**Background**
Vehicles on an indoor electrified monorail take power through sprung carbon brushes running in five parallel insulated conductor rails. A brush that wears out unnoticed damages its rail. The operator needs a carbon brush wear sensor unit, fixed to the track, that reports a passing vehicle with any worn brush. It need not say which brush.

**Goals**
- Give one 24 V DC signal, up to 150 mA, at the latest 2 mm past the wear limit.
- Let holders up to 2.5 mm past the limit run through.
- Leave sound holders untouched; they stay at least 0.5 mm outside the limit.
- Push back on a holder with at most 2.5 N in the normal direction, at up to 40 m/min. Vehicles sometimes reverse through and must not jam.
- Work in any mounting attitude.
- Allow the sensing element to be changed with the unit on the track.

**Constraints**
- Rails: 14 mm pitch, up to 500 V, with a 3.5 mm gap on the same side of each. The rail sections here are clipped in after the unit is bolted on.
- Each brush, with its wander, needs a 4.5 mm lane midway between gaps. Its holder overhangs on both sides. A collector arm presses with 10 N.
- The track's web is 5 to 6 mm thick. It has two M5 bolt holes 28 mm apart across the track and a 10 mm hole midway, in line with the third gap. The wear limit lies 24.2 mm in front of the web.
- Room: 95 mm across the track, 80 mm along it, 55 mm behind the web.
- Keep 8 mm, through air and over surfaces, between holders and the unit's metal. Plastics at the rails: UL 94 V-0.
- Carbon dust everywhere; electronics sealed to IP65.
- 300 units a year.

The maker is a small track-equipment firm with machining, sheet-metal and welding shops. It buys in castings, mouldings, rubber, springs, plating and electrical parts.

**Design reasoning**

**What the unit has to sense**

A worn brush lets its holder run nearer the web. The unit must notice 2 mm of that movement on any of five poles and survive 2.5 mm. The load is the collector arm's 10 N, on any pole and from either direction. Metal must stay well back from the holders, and dust rules out anything that needs a clean surface.

**Design decisions**

1. **Five plastic feelers work one inductive switch.** Five M8 switches would not fit side by side: the web has one hole for a barrel, and its bolts stand in line with the second and fourth gaps. A light beam would soon be blinded by carbon dust. So a feeler reaches through each gap, and all five share one steel flap that swings toward a sealed switch in the web's middle hole.

2. **The flap is a lever, not a plunger.** The heels lie 21.7 mm behind the shaft and the switch 40 mm, so the target moves almost twice as far as the heel. The gap is 6.2 mm at rest. An M8 switch of 4 mm rated range is assured to trip at 3.24 mm (0.9 x 0.9 x 4). With the target straight over the heels, that would take 3.0 mm of holder movement, which is too late. With the lever it takes 1.7 mm, or 1.2 mm at the nominal range.

3. **The switch is quasi-flush with a 4 mm range.** Its face stands only 0.8 mm out of the steel bracket. A 2 mm switch in the same swing would trip at 2.6 mm. At its longest release distance, 4 x 1.1 x 1.1 x 1.2 = 5.8 mm, the chosen one still lets go before rest.

4. **The flap is mild steel, 0.91 mm, zinc-plated.** Stainless steel typically cuts the sensing range to about 0.7, which would put the trip at 2.2 mm. The target is bent down 8 degrees, so after the full 8 degree swing it lies parallel to the switch, 0.6 mm off.

5. **One finger makes both stops.** The flap's tail ends in an 8 mm finger inside a 10 mm window in the bracket. It rests on a stirrup bar and, at full swing, meets the window's front edge. The heels then have 3.2 mm of stroke. The feelers' studs back up the upper stop.

6. **The feelers are separate PA6 V0 mouldings.** A single comb would need a core 3.4 mm thick and some 60 mm long for its bores. Each feeler has a 2 mm fin, which wanders 0.5 mm each way and so needs 3 mm of the 3.5 mm gap. The 8 mm shoes leave 6 mm lanes, or 5 mm after wander.

7. **The shoe has a different slope for each direction.** Forward, a 27.5 degree ramp lifts the feeler, and friction helps. In reverse, friction pulls against the lift. The tail therefore starts at 29 degrees and eases to 18 at the heel. With 29 degrees at the heel it would jam at a friction of about 0.34; with this tail it takes about 0.5 at the worst point, leaving out friction at the pivot.

8. **The pivot runs dry on plastic.** The feelers' 3.4 mm bores carry the flap on a 3.2 mm stainless shaft, and the flap's own 3.6 mm holes stay clear. Oil would cake with the dust. The arm's full 10 N in mid-span gives 10 x 71.5 / 4 = 179 N mm, or 56 MPa, under a third of 303's yield of about 190 MPa. The nuts seat on shoulders 0.2 mm outside each ear, so they cannot close the bracket on the flap.

9. **A torsion spring returns the flap.** Flap and feelers weigh about 19 g with their centre some 16 mm from the shaft, which makes 3 N mm. The spring gives 31 N mm at rest, enough in any attitude, and 44 at full swing. The heel then pushes with 44 / 24.1 = 1.8 N. Preload also keeps a grazing holder from throwing the flap to its trip point. That takes about 2 mJ at the switch's nominal range, but only about 1 mJ at its longest, against an estimated kick of under 1 mJ, still to be tested.

10. **The switch is held behind the web.** Nuts on the bracket would need 4 mm in front of it, where the raised target leaves 1.4 mm. A separate 2.66 mm plate, tapped M8 x 1, shares the bracket's bolts. Screwing the barrel in or out takes up the web's thickness.

11. **The lead leaves through an angled socket.** The switch ends 27.6 mm behind the web. The 27 mm left is too little for a straight socket and the bend of its lead.

**Making 300 a year**

- Bracket (stainless 304, 1.52 mm) and flap: laser and press brake, with no tooling to pay off. The bracket has 2.2 mm bend reliefs behind its ears, and the flap's lugs bend just outside its edge. The bracket's shaft holes are drilled in line after bending.
- Sensor plate (stainless 304): laser-cut, then drilled and tapped square.
- Feelers, 1,500 a year: a two-plate mould pulled along the bore, so there are no slides. Sides have 1 degree of draft, except on the stud, its rib and the holes.
- Shaft (stainless 303): turned from drawn rod, so the shank needs no cut.
- Spring (stainless 301): wound on a wire former.
- Bought: switch, angled socket with lead, two thin M8 x 1 nuts, washer, two self-locking M3 nuts.

**Assembly**

1. Put the feelers up through the flap and push each forward until its stud wedges on the sheet.
2. Lay the finger in the stirrup and the lugs between the ears. Hook the slack spring into the flap.
3. Push the shaft through and tighten both nuts onto the shoulders. Spring the upper claw under the bracket's tongue and check free return.
4. Screw the switch into its plate; add nut, washer and lock nut.
5. Bolt bracket and plate to the web. Hold the flap at its upper stop, screw the switch down onto a 0.6 mm gauge and lock it.
6. Plug in the lead. Pass a sound and a worn brush.

**Check against the brief**

- Signal by 2 mm: not shown yet. It comes at 1.7 mm at the switch's assured range, or 1.9 mm with a 0.5 mm bend error at the finger; the tolerances of feelers and shaft holes must still be added.
- Output of 150 mA at 24 V and IP65: met; the switch is rated 200 mA and IP67.
- Holders 2.5 mm past the limit: met, 3.2 mm stroke. Any higher and a holder is lifted off its rail going forward, or strikes the shoe's tail in reverse.
- Sound holders untouched: to be tested. A 0.5 mm bend error at the finger moves the heels 0.2 mm.
- Push of 2.5 N forward: just under 2 N in a slow pass, with the flap's weight; the knock at 40 m/min is to be tested, and if it is over the limit the ramp must be flatter.
- Reversing: to be tested. The estimate is 5.3 N of the arm's 10 N at a friction of 0.3, 9 N at 0.4, and a jam at 0.48. Dry PA6 can come near that, so this stays open: if friction on the real holders proves too high, the short shoe needs a longer, flatter tail.
- Any attitude: met, ten times the weight's moment.
- Changing the switch in place: met, but the gauge goes in between web and rails, with the rails isolated and, if need be, unclipped.
- Web of 5 to 6 mm: met by the screw setting.
- Fins in the gaps and 4.5 mm lanes: 3 mm and 5 mm at the worst wander, but 3.3 mm and 4.7 mm if the bracket sits 0.15 mm to one side on its bolts, and more is lost if it sits askew. A jig that lines it up with the track while the bolts are tightened would take out this play. The buyer must give the size of the web's holes before this can be called met.
- Room: met with the socket as drawn, 83.4 mm across, 69 mm along, 42 mm behind, or about 50 mm while the socket is taken off. Missed if the socket points rearward: 79 mm along, plus the bend of its lead. A plain clamp for the barrel would free its direction.
- 8 mm to metal: met, 11 mm from the highest holder to the stirrup and more than 11 mm over the feeler's surface.
- V-0 plastic: met by the feelers' grade only if its UL listing covers the shoe's 0.8 mm edges, still to be confirmed.

Other trade-offs: the switch has no depth stop, so setting relies on the gauge. The socket turns with the barrel, so the lead's direction is tied to the setting. Until the rails shield them, the fins bear only about 35 N sideways (estimate), and the studs start to give at about 10 N, so the unit needs care in transit and a guard over the shoes, not drawn yet.

design.py (build123d, millimetres) builds the pieces and their assembly, and ends with product, the parts list, where each made piece names the folder of its shop programs. Its other words: bodies: what moves as one, the first standing still; joins: how the copies of a body hold; joints: a tree, each at 0 in the pose drawn; after: joints that move first; flexible: thin and springy; stops: copies that meet at the end of a range; springs: their two ends; order: each copy with the way it comes from, and how far; show: about six seconds of the product at work; stands: false if it is held, hung or bolted down; mounted: what a wall, door or bench holds; comes_out: pulls right out; part_of: the larger machine; yearly: how many are made in a year; spec: the ratings, loads, sizes and flows of such a product; turn: leaves its place by turning; tools: tool points with their payload; harnesses: wires and cables with their ends, holds and runs, cut to length.

FILE: design.py
"""Carbon brush wear sensor unit: five feelers on a sprung flap work one inductive switch."""
from math import ceil, cos, radians, sin, tan

from build123d import *


FEELERS, PITCH = 5, 14
BOLT_D, BOLT_SPAN = 5.3, 2 * PITCH  # ISO 273 holes for the track's two M5 bolts
WEB = 5.5  # room between bracket and sensor plate for the track's web

# Bracket: origin on the switch's axis, in the face that sits on the web
SHEET, BEND_R = 1.52, 2
INNER_W = FEELERS * PITCH
BACK_HALF, BACK_FRONT, BACK_REAR = INNER_W / 2 - BEND_R, -27, 2
CHEEK_H, EAR_FRONT = 8.5, -44
CORNER_R, SMALL_R = 3, 1
RELIEF_W, RELIEF_H = 2.2, 4.8
TAB_W, TAB_REAR, TAB_R = 44, 9, 2
NOSE_HOLE = 9.5
TONGUE_W, KNEE, TIP_L, TIP_ANGLE = 14, -42, 13.5, 7
TIP_HOLE, TIP_HOLE_AT = 1.6, 11
SLOT_W, SLOT_L, SLOT_Y, SLOT_R = 6, 16, -37, 2
STIRRUP_W, STIRRUP_Y, STIRRUP_BAR = 14, 12, 2  # its window's ends stop the flap's finger both ways

# Shaft: the nuts seat on its shoulders, just outside the ears, and can't close these on the flap
SHAFT_D, SHAFT_CHAMFER = 3.2, 0.35
SHANK_L = INNER_W + 2 * SHEET + 0.4  # between the shoulders
THREAD_D, THREAD_P, THREAD_L = 3, 0.5, 5  # M3, ISO 261
UNDERCUT_D, UNDERCUT_W = 2.3, 0.8
SHAFT_L = SHANK_L + 2 * THREAD_L
SHAFT_Y, SHAFT_DROP = -40, 3.4  # low enough to clear a tongue of stock sheet
EAR_HOLE = 3.3

# Flap: origin on the shaft's axis
FLAP_T, FLAP_R = 0.91, 1
FLAP_W, FLAP_TOP = 65, -4.2
FLAP_MID, FLAP_UNDER = FLAP_TOP - FLAP_T / 2, FLAP_TOP - FLAP_T
FLAP_L = 27
PRONG_L = 2.2
END_PLAY = 0.8
LUG_X = (INNER_W - END_PLAY) / 2
LUG_HALF, LUG_R = 2.8, 2
LUG_HOLE = 3.6  # clear of the shaft: the flap turns on the feelers' plastic bores
LEG_FRONT, LEG_REAR = 0.5, 6  # the leg that joins lug and flap
VENT_D, VENT_Y = 6, 16
KEY_PLAY = 0.2  # of windows and notches round the feelers
SWING = 8  # degrees to the upper stop, where the target, bent down as much, lies flat before the switch
TAIL_ROOT, TAIL_END, TARGET_FROM, TARGET_L = 26, 48, 33, 11.3  # the switch's target
FINGER_W, FINGER_L, FINGER_ANGLE = 8, 9.4, 10  # bent up into the stirrup
CRANK = Vector(TARGET_FROM, FLAP_MID) + Vector(TARGET_L, 0).rotate(Axis.Z, -SWING)  # from target to finger, in y and z
FINGER_RISE = (STIRRUP_Y - SHAFT_Y - CRANK.X) * tan(radians(FINGER_ANGLE))
REST = CRANK.Y + FINGER_RISE - FLAP_T / 2 / cos(radians(FINGER_ANGLE)) - SHAFT_DROP  # top of the stirrup's bar

# Feeler: origin on the shaft's axis
FIN_T, FIN_FRONT, FIN_REAR, FIN_NOSE = 2, -2.8, 23, -8.3
FIN_HOLE, FIN_HOLE_AT = 1.2, (-1.3, -6.6)
HEAD_W, HEAD_TOP, HEAD_BOTTOM, HEAD_R, HEAD_BORE = 4.5, 2.9, -4.8, 2.2, 3.4
STUD_FRONT, STUD_TOP, HOOK_L = 21.2, -1.5, 1.2  # the studs back up the finger's stop
HOOK_GRIP = 0.1  # the stud's nose wedges the flap down on the rib
RIB_FRONT, RIB_UNDER = 6, FLAP_UNDER - 1.5  # leads a side knock on the fin into stud and flap
RAMP_ANGLE, HEEL_Y, HEEL_R = 27.5, 21.5, 2
HEEL_Z = FIN_NOSE - (HEEL_Y - FIN_FRONT) * tan(radians(RAMP_ANGLE))
# Its shoe is a short lip on one side and a long skid on the other; a brush runs in the lane between two shoes
SHOE_W, SHOE_TOP = 8, -18.5
SHOE_LAND = 0.8  # blunt ends for the mould
LIP_HEEL, LIP_R, LIP_REAR = 22.2, 4, 24.7
SKID_FRONT, SKID_REAR = 14, 29  # lifts the flap through its stroke in either direction
BACK_ANGLE, END_ANGLE = 18, 29  # its tail is flattest at the heel, where a reversing holder would jam
CROWN_Y, CROWN_R = 25, 28  # the arc between the two slopes
TOE_L = 5  # in plan the toe is pointed, to lead a brush past
SKEW_FRONT, SKEW_X = 24.8, SHOE_W / 2 - SHOE_LAND  # the skid's tail narrows toward its pole
BLEND_R, EDGE_R, DRAFT = 0.6, 0.3, 1

# Torsion spring on the shaft, beside the tongue: one leg hooks into the flap, the other under the tongue
WIRE, COIL_R, COIL_PITCH, COIL_X = 0.8, 2.2, 0.9, 7.6
UPPER_ANGLE, LOWER_ANGLE = 4, 9
UPPER_LEG = (COIL_R * cos(radians(UPPER_ANGLE)) + WIRE / 2 - SHAFT_DROP + SHEET) / sin(radians(UPPER_ANGLE))
SEAT_Y = (-FLAP_TOP * cos(radians(LOWER_ANGLE)) - COIL_R - WIRE / 2) / sin(radians(LOWER_ANGLE))
LOWER_LEG = SEAT_Y * cos(radians(LOWER_ANGLE)) - FLAP_TOP * sin(radians(LOWER_ANGLE))
CLAW_R, CLAW_L, SEAT_D = 1.6, 1.6, 2.2
WRAP = 2.5 * 360 + UPPER_ANGLE - LOWER_ANGLE
COIL_L = COIL_PITCH * WRAP / 360
PRELOAD = 19

# Sensor plate
PLATE_L, PLATE_W = 46, 27
PLATE_T = 2.66  # the thinnest stock sheet that takes the switch's thread

# Inductive switch M8 x 1, IEC 60947-5-2, and the bought nuts and washer
SWITCH_D, SWITCH_P = 8, 1
SWITCH_L = 35.5
FACE_GAP = 0.6  # set by a gauge on the target, with the flap held at its upper stop, on any web
MOUTH_D, MOUTH_L = 5.6, 6  # M8 three-pin plug, IEC 61076-2-104
NUT_AF, NUT_H = 13, 4
WASHER_D, WASHER_BORE, WASHER_T = 15, 8.4, 1.6
M3_AF, M3_HEX, M3_H, M3_COLLAR, M3_TOP = 5.5, 2.4, 4, 5.2, 4.4

# Angled cable socket: origin at the switch's plug end
SOCKET_D, SLEEVE_REACH, SLEEVE_L, NECK_D, NECK_L = 11.5, 8, 9.5, 7, 1
BODY_FOOT = SLEEVE_L - SLEEVE_REACH + NECK_L
BODY_H, ARM_L, ARM_H = 12, 11, 6.2
COLLAR_T = 0.5  # the sleeve draws the socket down by this collar
OUTLET_Z = BODY_FOOT + BODY_H - ARM_H / 2
OUTLET_D, OUTLET_L, BEAD_D, BEAD_L, BEAD_TIP = 5.4, 11, 6.2, 1.8, 4.2
CABLE_D, JACKET_L, CORE_L, CORE_FAN = 2.8, 28, 16, 18

# Heights above the heels
PIVOT_Z = 20.8
BACK_Z = PIVOT_Z + SHAFT_DROP
PLATE_Z = BACK_Z + WEB
NUT_Z = PLATE_Z + PLATE_T
NUT_TOP = NUT_Z + 2 * NUT_H + WASHER_T
FACE_Z = PIVOT_Z + CRANK.rotate(Axis.Z, SWING).Y + FLAP_T / 2 + FACE_GAP
PLUG_Z = FACE_Z + SWITCH_L
PIVOT = Vector(0, SHAFT_Y, PIVOT_Z)
OUTLET = Plane((0, -ARM_L, PLUG_Z + OUTLET_Z), z_dir=(0, -1, 0))
FEELER_X = [(i - (FEELERS - 1) / 2) * PITCH for i in range(FEELERS)]
UP = (Align.CENTER, Align.CENTER, Align.MIN)


def outline(*corners):
    """A polygon of (x, y) and rounded (x, y, radius) corners."""
    with BuildSketch() as sketch:
        Polygon(*[c[:2] for c in corners], align=None)
        for x, y, radius in (c for c in corners if len(c) == 3):
            fillet(sketch.vertices().sort_by_distance((x, y, 0))[0], radius)
    return sketch.sketch


def both_sides(*corners):
    """An outline, symmetric about y, from the corners of its right half."""
    return outline(*corners, *[(-c[0], *c[1:]) for c in reversed(corners)])


def bent_section(thickness, radius, *middle_line):
    """The section of a bent sheet."""
    with BuildSketch() as sketch:
        with BuildLine():
            FilletPolyline(*middle_line, radius=radius + thickness / 2)
        trace(line_width=thickness)
    return sketch.sketch


def back_face(tongue_end):
    """The bracket's flat back, with the rear tab and the tongue's root."""
    return both_sides((TONGUE_W / 2, tongue_end), (TONGUE_W / 2, BACK_FRONT, CORNER_R), (BACK_HALF, BACK_FRONT),
                      (BACK_HALF, BACK_REAR), (TAB_W / 2, BACK_REAR, SMALL_R), (TAB_W / 2, TAB_REAR, TAB_R))


def back_holes():
    """The tongue's slot and the holes for switch and bolts."""
    with BuildSketch() as holes:
        with Locations((0, SLOT_Y)):
            RectangleRounded(SLOT_W, SLOT_L, SLOT_R)
        Circle(NOSE_HOLE / 2)
        with GridLocations(BOLT_SPAN, 0, 2, 1):
            Circle(BOLT_D / 2)
    return holes.sketch


def cheek_face():
    """A cheek below its bend, with relief and ear, in y and z."""
    top, ear_rear = -BEND_R - SHEET, BACK_FRONT - RELIEF_W
    return outline((BACK_REAR, top), (BACK_FRONT, top), (BACK_FRONT, -RELIEF_H, SMALL_R),
                   (ear_rear, -RELIEF_H, SMALL_R), (ear_rear, 0, CORNER_R), (EAR_FRONT, 0, CORNER_R),
                   (EAR_FRONT, -CHEEK_H, CORNER_R), (BACK_REAR, -CHEEK_H, CORNER_R))


def make_bracket():
    mid, cheek, stirrup = -SHEET / 2, (INNER_W + SHEET) / 2, STIRRUP_Y + SHEET / 2
    tip = Plane(origin=(0, KNEE, mid)).rotated((TIP_ANGLE, 0, 0))
    tip_end = tip.from_local_coords((0, -TIP_L))
    with BuildPart() as bracket:
        with BuildSketch(Plane.XY.offset(mid)):
            add(back_face(SHAFT_Y))
        extrude(amount=SHEET / 2, both=True)
        with BuildSketch(Plane.XZ.offset(-BACK_REAR)):  # the two side bends
            add(bent_section(SHEET, BEND_R, (-cheek, -RELIEF_H), (-cheek, mid), (cheek, mid), (cheek, -RELIEF_H)))
        extrude(amount=BACK_REAR - BACK_FRONT, dir=(0, -1, 0))
        with BuildSketch(Plane.YZ.offset(cheek), Plane.YZ.offset(-cheek)):
            add(cheek_face())
        extrude(amount=SHEET / 2, both=True)
        with BuildSketch(Plane.YZ):  # tongue's tip
            add(bent_section(SHEET, BEND_R, (SHAFT_Y, mid), (KNEE, mid), (tip_end.Y, tip_end.Z)))
        extrude(amount=TONGUE_W / 2, both=True)
        fillet(bracket.faces().sort_by(Axis.Y)[0].edges().sort_by(SortBy.LENGTH)[:2], CORNER_R)
        with BuildSketch(Plane.YZ):  # stirrup
            add(bent_section(SHEET, BEND_R, (TAB_REAR, mid), (stirrup, mid), (stirrup, REST - STIRRUP_BAR)))
        extrude(amount=STIRRUP_W / 2, both=True)
        with BuildSketch():
            add(back_holes())
            with Locations((0, TAB_REAR)):  # stirrup's window
                Rectangle(STIRRUP_W - 2 * STIRRUP_BAR, STIRRUP_Y, align=(Align.CENTER, Align.MIN))
        extrude(amount=REST, mode=Mode.SUBTRACT)
        with Locations(tip * Pos(0, -TIP_HOLE_AT)):
            Hole(TIP_HOLE / 2)
        with Locations(Location((0, SHAFT_Y, -SHAFT_DROP), (0, 90, 0))):
            Hole(EAR_HOLE / 2)
    return bracket.part


def flap_face():
    """The flap between its lugs, laid flat, with a notch and a window for each feeler and the spring's seat."""
    side, key, end = FLAP_W / 2, HEAD_W + KEY_PLAY, TARGET_FROM + TARGET_L + FINGER_L
    prong = FEELER_X[-1] + key / 2
    with BuildSketch() as face:
        add(both_sides((prong, 0), (prong, -PRONG_L, SMALL_R), (side, -PRONG_L, SMALL_R), (side, FLAP_L, CORNER_R),
                       (TAIL_ROOT / 2, FLAP_L, CORNER_R), (FINGER_W / 2, TAIL_END, CORNER_R),
                       (FINGER_W / 2, end, SMALL_R)))
        with Locations((0, VENT_Y)), GridLocations(PITCH, 0, FEELERS - 1, 1):
            Circle(VENT_D / 2, mode=Mode.SUBTRACT)
        with Locations((COIL_X + COIL_L, SEAT_Y + SEAT_D / 2)):
            Circle(SEAT_D / 2, mode=Mode.SUBTRACT)
        for front, rear in ((0, -FIN_FRONT), (STUD_FRONT, FIN_REAR)):
            with Locations([(x, front) for x in FEELER_X]):
                Rectangle(key, rear - front + HOOK_L + KEY_PLAY, align=(Align.CENTER, Align.MIN), mode=Mode.SUBTRACT)
    return face.sketch


def lug_face():
    """A lug above its bend, in y and z."""
    foot = FLAP_TOP + FLAP_R
    with BuildSketch() as face:
        add(outline((LEG_FRONT, foot), (LEG_REAR, foot), (LEG_REAR, -LUG_HALF), (LUG_HALF, LUG_HALF, LUG_R),
                    (-LUG_HALF, LUG_HALF, LUG_R), (-LUG_HALF, -LUG_HALF), (LEG_FRONT, -LUG_HALF)))
        Circle(LUG_HOLE / 2, mode=Mode.SUBTRACT)
    return face.sketch


def make_flap():
    lug = LUG_X - FLAP_T / 2
    tip = CRANK + Vector(FINGER_L, 0).rotate(Axis.Z, FINGER_ANGLE)
    with BuildPart() as flap:
        with BuildSketch(Plane.YZ):  # plate, target and finger
            add(bent_section(FLAP_T, FLAP_R, (-PRONG_L, FLAP_MID), (TARGET_FROM, FLAP_MID), CRANK, tip))
        extrude(amount=LUG_X, both=True)
        extrude(flap_face(), amount=CHEEK_H, both=True, mode=Mode.INTERSECT)
        for side in (-1, 1):
            with BuildSketch(Plane.XZ.offset(-LEG_REAR)):
                add(bent_section(FLAP_T, FLAP_R, (side * FLAP_W / 2, FLAP_MID), (side * lug, FLAP_MID),
                                 (side * lug, -LUG_HALF)))
            extrude(amount=LEG_REAR - LEG_FRONT, dir=(0, -1, 0))
        with BuildSketch(Plane.YZ.offset(lug), Plane.YZ.offset(-lug)):
            add(lug_face())
        extrude(amount=FLAP_T / 2, both=True)
    return flap.part


def on_ramp(y):
    """The point of the feeler's front ramp at y."""
    return y, HEEL_Z + (HEEL_Y - y) * tan(radians(RAMP_ANGLE))


def make_feeler():
    side, land, nose = SHOE_W / 2, SHOE_TOP - SHOE_LAND, STUD_FRONT - HOOK_L
    toe = (FIN_FRONT + (FIN_NOSE - land) / tan(radians(RAMP_ANGLE)), land)
    crown = HEEL_Z + (CROWN_Y - HEEL_Y) * tan(radians(BACK_ANGLE))
    tail = crown + (SKID_REAR - CROWN_Y) * tan(radians(END_ANGLE))
    lip = outline((toe[0], SHOE_TOP), toe, (*on_ramp(LIP_HEEL), LIP_R), (LIP_REAR, land), (LIP_REAR, SHOE_TOP, EDGE_R))
    skid = outline((SKID_FRONT, tail + SHOE_LAND), on_ramp(SKID_FRONT), (HEEL_Y, HEEL_Z, HEEL_R),
                   (CROWN_Y, crown, CROWN_R), (SKID_REAR, tail), (SKID_REAR, tail + SHOE_LAND),
                   (HEEL_Y, SHOE_TOP + SHOE_LAND))
    plan = outline((-side, SKID_REAR), (-side, HEEL_Y), (0, SKID_FRONT - TOE_L),
                   (side, SKID_FRONT + TOE_L), (side, SKID_REAR), (SKEW_X, SKID_REAR), (0, SKEW_FRONT))
    fin = outline((FIN_FRONT, FLAP_TOP), (FIN_FRONT, FIN_NOSE), toe, (FIN_REAR, land), (FIN_REAR, FLAP_UNDER),
                  (-FIN_FRONT, FLAP_UNDER), (-FIN_FRONT, FLAP_TOP))
    head = outline((FIN_FRONT, HEAD_BOTTOM), (-FIN_FRONT, HEAD_BOTTOM),
                   (-FIN_FRONT, HEAD_TOP, HEAD_R), (FIN_FRONT, HEAD_TOP, HEAD_R))
    hooked_stud = outline((STUD_FRONT, FLAP_UNDER), (RIB_FRONT, FLAP_UNDER), (RIB_FRONT, RIB_UNDER),
                          (FIN_REAR, RIB_UNDER), (FIN_REAR, STUD_TOP, EDGE_R), (STUD_FRONT, STUD_TOP),
                          (nose, STUD_TOP - HOOK_L), (nose, FLAP_TOP + HOOK_GRIP), (STUD_FRONT, FLAP_TOP - HOOK_GRIP))
    with BuildPart() as feeler:
        for profile, reach in ((lip, -side), (skid, side)):
            with BuildSketch(Plane.YZ):
                add(profile)
            extrude(amount=reach, taper=DRAFT)
        with BuildSketch():
            add(plan)
        extrude(amount=HEEL_Z, mode=Mode.INTERSECT)
        for profile, width, draft in ((fin, FIN_T, DRAFT), (head, HEAD_W, DRAFT), (hooked_stud, HEAD_W, 0)):
            with BuildSketch(Plane.YZ):
                add(profile)
            extrude(amount=width / 2, taper=draft, both=True)
        for x in (-FIN_T / 2, FIN_T / 2):
            fillet(feeler.edges().sort_by_distance((x, FIN_REAR, SHOE_TOP / 2))[0], EDGE_R)
        fillet(feeler.edges().sort_by_distance((-FIN_T / 2, HEEL_Y, SHOE_TOP))[0], BLEND_R)
        with BuildSketch(Plane.YZ):
            Circle(HEAD_BORE / 2)
            with Locations(FIN_HOLE_AT):
                Circle(FIN_HOLE / 2)
        extrude(amount=HEAD_W, both=True, mode=Mode.SUBTRACT)
    return feeler.part


def make_shaft():
    with BuildPart() as shaft:
        Cylinder(UNDERCUT_D / 2, SHAFT_L / 2, align=UP)
        Cylinder(SHAFT_D / 2, SHANK_L / 2, align=UP)
        with Locations((0, 0, SHANK_L / 2 + UNDERCUT_W)):
            Cylinder(THREAD_D / 2, THREAD_L - UNDERCUT_W, align=UP)
        chamfer(shaft.edges().sort_by(Axis.Z)[-1], SHAFT_CHAMFER)
        mirror(about=Plane.XY)
    return shaft.part


def spring_path():
    """Claw, upper leg, coil, lower leg and claw, about the x axis."""
    start = Plane.YZ.rotated((90 - UPPER_ANGLE, 0, 0))
    coil = start * Edge.make_helix(COIL_PITCH, COIL_L, COIL_R)
    upper, lower = ((coil % end).project_to_plane(Plane.YZ).normalized() for end in (0, 1))
    top, foot = coil @ 0 - UPPER_LEG * upper, coil @ 1 + (LOWER_LEG + CLAW_R) * lower
    claw = CLAW_R + CLAW_L
    return [*FilletPolyline(top - (claw, 0, 0), top, coil @ 0, radius=CLAW_R).edges(), coil,
            *FilletPolyline(coil @ 1, foot, foot + claw * lower.rotate(Axis.X, -90), radius=CLAW_R).edges()]


def make_spring():
    path = Wire(spring_path())
    with BuildPart() as spring:
        with BuildSketch(Plane(path @ 0, z_dir=path % 0)):
            Circle(WIRE / 2)
        sweep(path=path)
    return spring.part


def make_sensor_plate(seat=SWITCH_D):
    """Its middle hole is tapped M8 x 1, ISO 261."""
    with BuildPart() as plate:
        Box(PLATE_L, PLATE_W, PLATE_T, align=UP)
        Hole(seat / 2)
        with GridLocations(BOLT_SPAN, 0, 2, 1):
            Hole(BOLT_D / 2)
    return plate.part


def make_nut(across_flats, height, thread):
    flat = across_flats / 2
    bevel = flat / 5
    drop = bevel * tan(radians(30))
    with BuildPart() as nut:
        with BuildSketch():
            RegularPolygon(flat, 6, major_radius=False)
        extrude(amount=height)
        with BuildSketch(Plane.XZ):
            Polygon((thread / 2, 0), (flat, 0), (flat + bevel, drop), (flat + bevel, height - drop),
                    (flat, height), (thread / 2, height), align=None)
        revolve(axis=Axis.Z, mode=Mode.INTERSECT)
    return nut.part


def make_shaft_nut():
    with BuildPart() as nut:
        add(make_nut(M3_AF, M3_HEX, THREAD_D))
        with Locations((0, 0, M3_HEX)):
            Cone(M3_COLLAR / 2, M3_TOP / 2, M3_H - M3_HEX, align=UP)
        Hole(THREAD_D / 2)
    return nut.part


def make_washer():
    with BuildPart() as washer:
        Cylinder(WASHER_D / 2, WASHER_T, align=UP)
        Hole(WASHER_BORE / 2)
    return washer.part


def make_switch():
    with BuildPart() as switch:
        Cylinder(SWITCH_D / 2, SWITCH_L, align=UP)
        with Locations((0, 0, SWITCH_L)):
            Hole(MOUTH_D / 2, MOUTH_L)
    return switch.part


def make_socket_sleeve():
    with BuildPart() as sleeve:
        Cylinder(NECK_D / 2, BODY_FOOT, align=UP)
        with Locations((0, 0, -SLEEVE_REACH)):
            Cylinder(SOCKET_D / 2, SLEEVE_L, align=UP)
            Cylinder(SWITCH_D / 2, SLEEVE_REACH + COLLAR_T, align=UP, mode=Mode.SUBTRACT)
        Hole(MOUTH_D / 2)
    return sleeve.part


def make_socket_body():
    with BuildPart() as body:
        with Locations((0, 0, BODY_FOOT)):
            Cylinder(SOCKET_D / 2, BODY_H, align=UP)
        with Locations((0, -ARM_L / 2, OUTLET_Z)):
            Box(SOCKET_D, ARM_L, ARM_H)
        with Locations((0, 0, -MOUTH_L)):  # contact carrier
            Cylinder(MOUTH_D / 2, MOUTH_L + BODY_FOOT, align=UP)
        Cylinder(NECK_D / 2, COLLAR_T, align=UP)
    return body.part


def make_socket_outlet():
    with BuildPart() as outlet:
        Cylinder(OUTLET_D / 2, OUTLET_L, align=UP)
        with Locations((0, 0, OUTLET_L)):
            Cone(BEAD_D / 2, BEAD_TIP / 2, BEAD_L, align=UP)
        Hole(CABLE_D / 2)
    return outlet.part


def make_lead_jacket():
    with BuildPart() as jacket:
        Cylinder(CABLE_D / 2, JACKET_L, align=UP)
    return jacket.part


if __name__ == "__main__":
    feeler, shaft_nut, thin_nut = make_feeler(), make_shaft_nut(), make_nut(NUT_AF, NUT_H, SWITCH_D)
    shoulder = Vector(SHANK_L / 2, 0, 0)
    assembly = Compound(children=[
        Location((0, 0, BACK_Z)) * make_bracket(),  # Bracket-1
        Location(PIVOT) * make_flap(),  # Flap-1
        *[Location(PIVOT + (x, 0, 0)) * feeler for x in FEELER_X],  # Feeler
        Location(PIVOT + (COIL_X, 0, 0)) * make_spring(),  # Return spring-1
        Location(PIVOT, (0, 90, 0)) * make_shaft(),  # Shaft-1
        Location(PIVOT - shoulder, (0, -90, 30)) * shaft_nut,  # Shaft nut-1
        Location(PIVOT + shoulder, (0, 90, 30)) * shaft_nut,  # Shaft nut-2
        Location((0, 0, PLATE_Z)) * make_sensor_plate(),  # Sensor plate-1
        Location((0, 0, NUT_Z)) * thin_nut,  # Thin nut-1
        Location((0, 0, NUT_Z + NUT_H)) * make_washer(),  # Washer-1
        Location((0, 0, NUT_Z + NUT_H + WASHER_T)) * thin_nut,  # Thin nut-2
        Location((0, 0, FACE_Z)) * make_switch(),  # Inductive sensor-1
        Location((0, 0, PLUG_Z)) * make_socket_sleeve(),  # Socket sleeve-1
        Location((0, 0, PLUG_Z)) * make_socket_body(),  # Socket body-1
        Location(OUTLET) * make_socket_outlet(),  # Socket outlet-1
        Location(OUTLET) * make_lead_jacket(),  # Lead jacket-1
    ])

FEELER_COPIES = [f"Feeler-{i + 1}" for i in range(FEELERS)]
SOCKET_COPIES = ["Socket sleeve-1", "Socket body-1", "Socket outlet-1", "Lead jacket-1"]
SWITCH_THREAD = {"type": "screw", "at": [0, 0, NUT_Z], "axis": [0, 0, 1], "pitch": SWITCH_P}
SWITCH_SEAT = {"male": False, "d": SWITCH_D, "pitch": SWITCH_P, "from": [0, 0, 0]}
SWITCH_OUT = 360 * ceil((NUT_TOP - FACE_Z) / SWITCH_P)
NUT_BACK = round(360 * (PLUG_Z - SLEEVE_REACH - NUT_TOP) / SWITCH_P)
SPRING_TIPS = [list(PIVOT + (COIL_X, 0, 0) + Wire(spring_path()) @ end) for end in (0, 1)]
SOCKET = "circular cable socket M8 A, 3 pins, angled, 60 V, 3 A, IP67, with moulded-on lead"
JACKET_END = OUTLET.from_local_coords((0, 0, JACKET_L))
CORES = [(net, pin, colour, Vector(0, -cos(radians(fan)), sin(radians(fan)))) for net, pin, colour, fan in
         (("+24V", "1", "brown", CORE_FAN), ("OUT", "4", "black", 0), ("0V", "3", "blue", -CORE_FAN))]
AMPS = 0.2

product = {
    "name": "Carbon brush wear sensor unit",
    "yearly": 300,
    "part_of": "conductor rail of an electrified monorail",
    "stands": False,
    "mounted": ["Bracket-1", "Sensor plate-1"],  # the track's bolts clamp and earth both on its web
    "pieces": {
        "Bracket": {"folder": "bracket", "material": "stainless steel 304", "finish": "stainless steel"},
        "Flap": {"folder": "flap", "material": "mild steel S235", "finish": "zinc steel"},  # iron: full sensing range
        "Feeler": {"folder": "feeler", "material": "PA6 V0", "finish": "#58595b plastic"},
        "Return spring": {"folder": "spring", "material": "stainless spring steel 301", "finish": "stainless steel",
                          "flexible": True},
        "Shaft": {"folder": "shaft", "material": "stainless steel 303", "finish": "stainless steel",
                  "threads": [{"male": True, "d": THREAD_D, "pitch": THREAD_P, "from": [0, 0, s * SHAFT_L / 2],
                               "to": [0, 0, s * (SHANK_L / 2 + UNDERCUT_W)]} for s in (1, -1)]},
        "Sensor plate": {"folder": "sensor_plate", "material": "stainless steel 304", "finish": "stainless steel",
                         "threads": [{**SWITCH_SEAT, "to": [0, 0, PLATE_T]}]},
        "Shaft nut": {"bought": "ISO10511 M3"},  # self-locking, tightened against each other onto the shoulders
        "Thin nut": {"bought": "thin nut ISO 8675 M8x1", "material": "stainless steel 304",
                     "finish": "stainless steel", "grams": 3, "threads": [{**SWITCH_SEAT, "to": [0, 0, NUT_H]}]},
        "Washer": {"bought": "small washer ISO 7092, size 8", "material": "stainless steel 304",
                   "finish": "stainless steel", "grams": 1.5},
        "Inductive sensor": {"bought": "inductive sensor M8, quasi-flush, 4 mm, PNP 10-30 V 200 mA, IP67, plug M8",
                             "material": "brass", "finish": "brass", "grams": 10,
                             "threads": [{"male": True, "d": SWITCH_D, "pitch": SWITCH_P,
                                          "from": [0, 0, 0], "to": [0, 0, SWITCH_L]}]},
        "Socket sleeve": {"bought": SOCKET, "material": "brass", "finish": "brass", "grams": 4,
                          "threads": [{**SWITCH_SEAT, "to": [0, 0, -SLEEVE_REACH]}]},
        "Socket body": {"bought": SOCKET, "material": "PA6", "finish": "#454545 plastic", "grams": 3},
        "Socket outlet": {"bought": SOCKET, "material": "brass", "finish": "brass", "grams": 1.5},
        "Lead jacket": {"bought": SOCKET, "material": "PVC", "finish": "#8e2585 plastic", "grams": 0.3},
    },
    # The shaft and its nuts are not fast to the frame, nor the washer to the seat nut
    "bodies": {"frame": ["Bracket-1"], "flap": ["Flap-1", *FEELER_COPIES], "lock nut": ["Thin nut-2"],
               "seat nut": ["Thin nut-1", "Washer-1"], "switch": ["Inductive sensor-1", *SOCKET_COPIES]},
    "joins": [[copy, "Flap-1", "press"] for copy in FEELER_COPIES],
    "joints": [{"name": "trip", "type": "hinge", "on": "frame", "moves": "flap", "at": list(PIVOT),
                "axis": [1, 0, 0], "range": [0, SWING]},
               # No stop ends the way in: the range ends where the target still clears the face by 0.5
               {"name": "set", "on": "frame", "moves": "switch", **SWITCH_THREAD, "range": [-36, SWITCH_OUT],
                "comes_out": True, "after": {"unlock": NUT_BACK, "slacken": NUT_BACK}},
               {"name": "unlock", "on": "switch", "moves": "lock nut", **SWITCH_THREAD, "range": [0, NUT_BACK]},
               {"name": "slacken", "on": "switch", "moves": "seat nut", **SWITCH_THREAD, "range": [0, NUT_BACK],
                "after": {"unlock": NUT_BACK}}],
    "stops": [*[{"joint": "trip", "at": end, "between": ["Flap-1", "Bracket-1"]} for end in (0, SWING)],
              {"joint": "slacken", "at": 0, "between": ["Thin nut-1", "Sensor plate-1"]},
              {"joint": "unlock", "at": 0, "between": ["Thin nut-2", "Washer-1"]},
              {"joint": "unlock", "at": NUT_BACK, "between": ["Thin nut-2", "Socket sleeve-1"]}],
    "springs": [{"copy": "Return spring-1", "from": ["frame", SPRING_TIPS[0]], "to": ["flap", SPRING_TIPS[1]]}],
    # The cores belong to the socket's own lead and are laid only from the jacket's end
    "harnesses": [{
        "name": "Sensor lead",
        "ends": {"socket": {"on": "Inductive sensor-1", "drawn": "Lead jacket-1", "by": "M8 3",
                            "at": list(JACKET_END), "out": [0, -1, 0]},
                 **{colour: {"by": "open", "body": "switch", "at": list(JACKET_END + CORE_L * way), "out": list(-way)}
                    for _, _, colour, way in CORES}},  # they go on to the plant controller and its 2 A fuse
        "runs": [["socket", CORE_L, colour] for _, _, colour, _ in CORES],
        "wires": [[net, f"socket.{pin}", f"{colour}.1", f"0.14 mm2 {colour}", AMPS] for net, pin, colour, _ in CORES],
    }],
    "order": [
        {"put": ["Bracket-1"]},
        {"group": "rocker", "steps": [
            {"put": ["Flap-1"]},
            {"put": FEELER_COPIES, "path": [[0, HOOK_L, 0], [0, 0, -12]]}]},
        {"put": ["@rocker"], "turn": {"at": [0, STIRRUP_Y, BACK_Z + REST], "axis": [1, 0, 0], "angle": 5},
         "path": [[0, -5, 0], [0, 0, -20]]},
        # The spring goes in slack; its upper claw is sprung round the tongue's edge once the shaft is through
        {"put": ["Return spring-1"], "from": [0, 0, 1], "travel": 15},
        {"put": ["Shaft-1"], "from": [-1, 0, 0], "travel": SHAFT_L},
        {"put": ["Shaft nut-1"], "from": [-1, 0, 0], "travel": 10},
        {"put": ["Shaft nut-2"], "from": [1, 0, 0], "travel": 10},
        {"group": "sensor", "steps": [
            {"put": ["Sensor plate-1"]},
            {"put": ["Inductive sensor-1"], "from": [0, 0, 1], "travel": 20},
            {"put": ["Thin nut-1"], "from": [0, 0, 1], "travel": 30},
            {"put": ["Washer-1"], "from": [0, 0, 1], "travel": 25},
            {"put": ["Thin nut-2"], "from": [0, 0, 1], "travel": 25}]},
        {"put": ["@sensor"], "from": [0, 0, 1], "travel": 15},  # on site, from behind the track's web
        {"put": SOCKET_COPIES, "from": [0, 0, 1], "travel": 15},
    ],
    "show": [{"move": {"trip": angle}, "seconds": seconds} for angle, seconds in ((SWING, 2), (0, 1)) * 2],
    # The target lies 6.2 from the switch at rest and trips it after 1.2 of heel travel; 2 more follow to the stop.
    "spec": {"volts": 24, "amps": AMPS, "hz": 0, "watts": 0.5, "watts_lost": 0.5, "cooling": "AN", "grams": 110,
             "ip": "IP67",  # of switch and socket only; the pivot is open and runs dry
             "mates": [["Bracket-1", f"holes {BOLT_SPAN}"], ["Sensor plate-1", f"holes {BOLT_SPAN}"]],
             "swap": {"pull": [0, 0, 1], "grip": "Socket sleeve-1", "release": "screw", "live": False, "tools": True},
             "loads": [{"on": "Feeler-1", "newtons": 10, "way": [0, 0, 1],  # a collector arm's force
                        "at": [FEELER_X[0], SHAFT_Y + HEEL_Y, 0]}]},
}
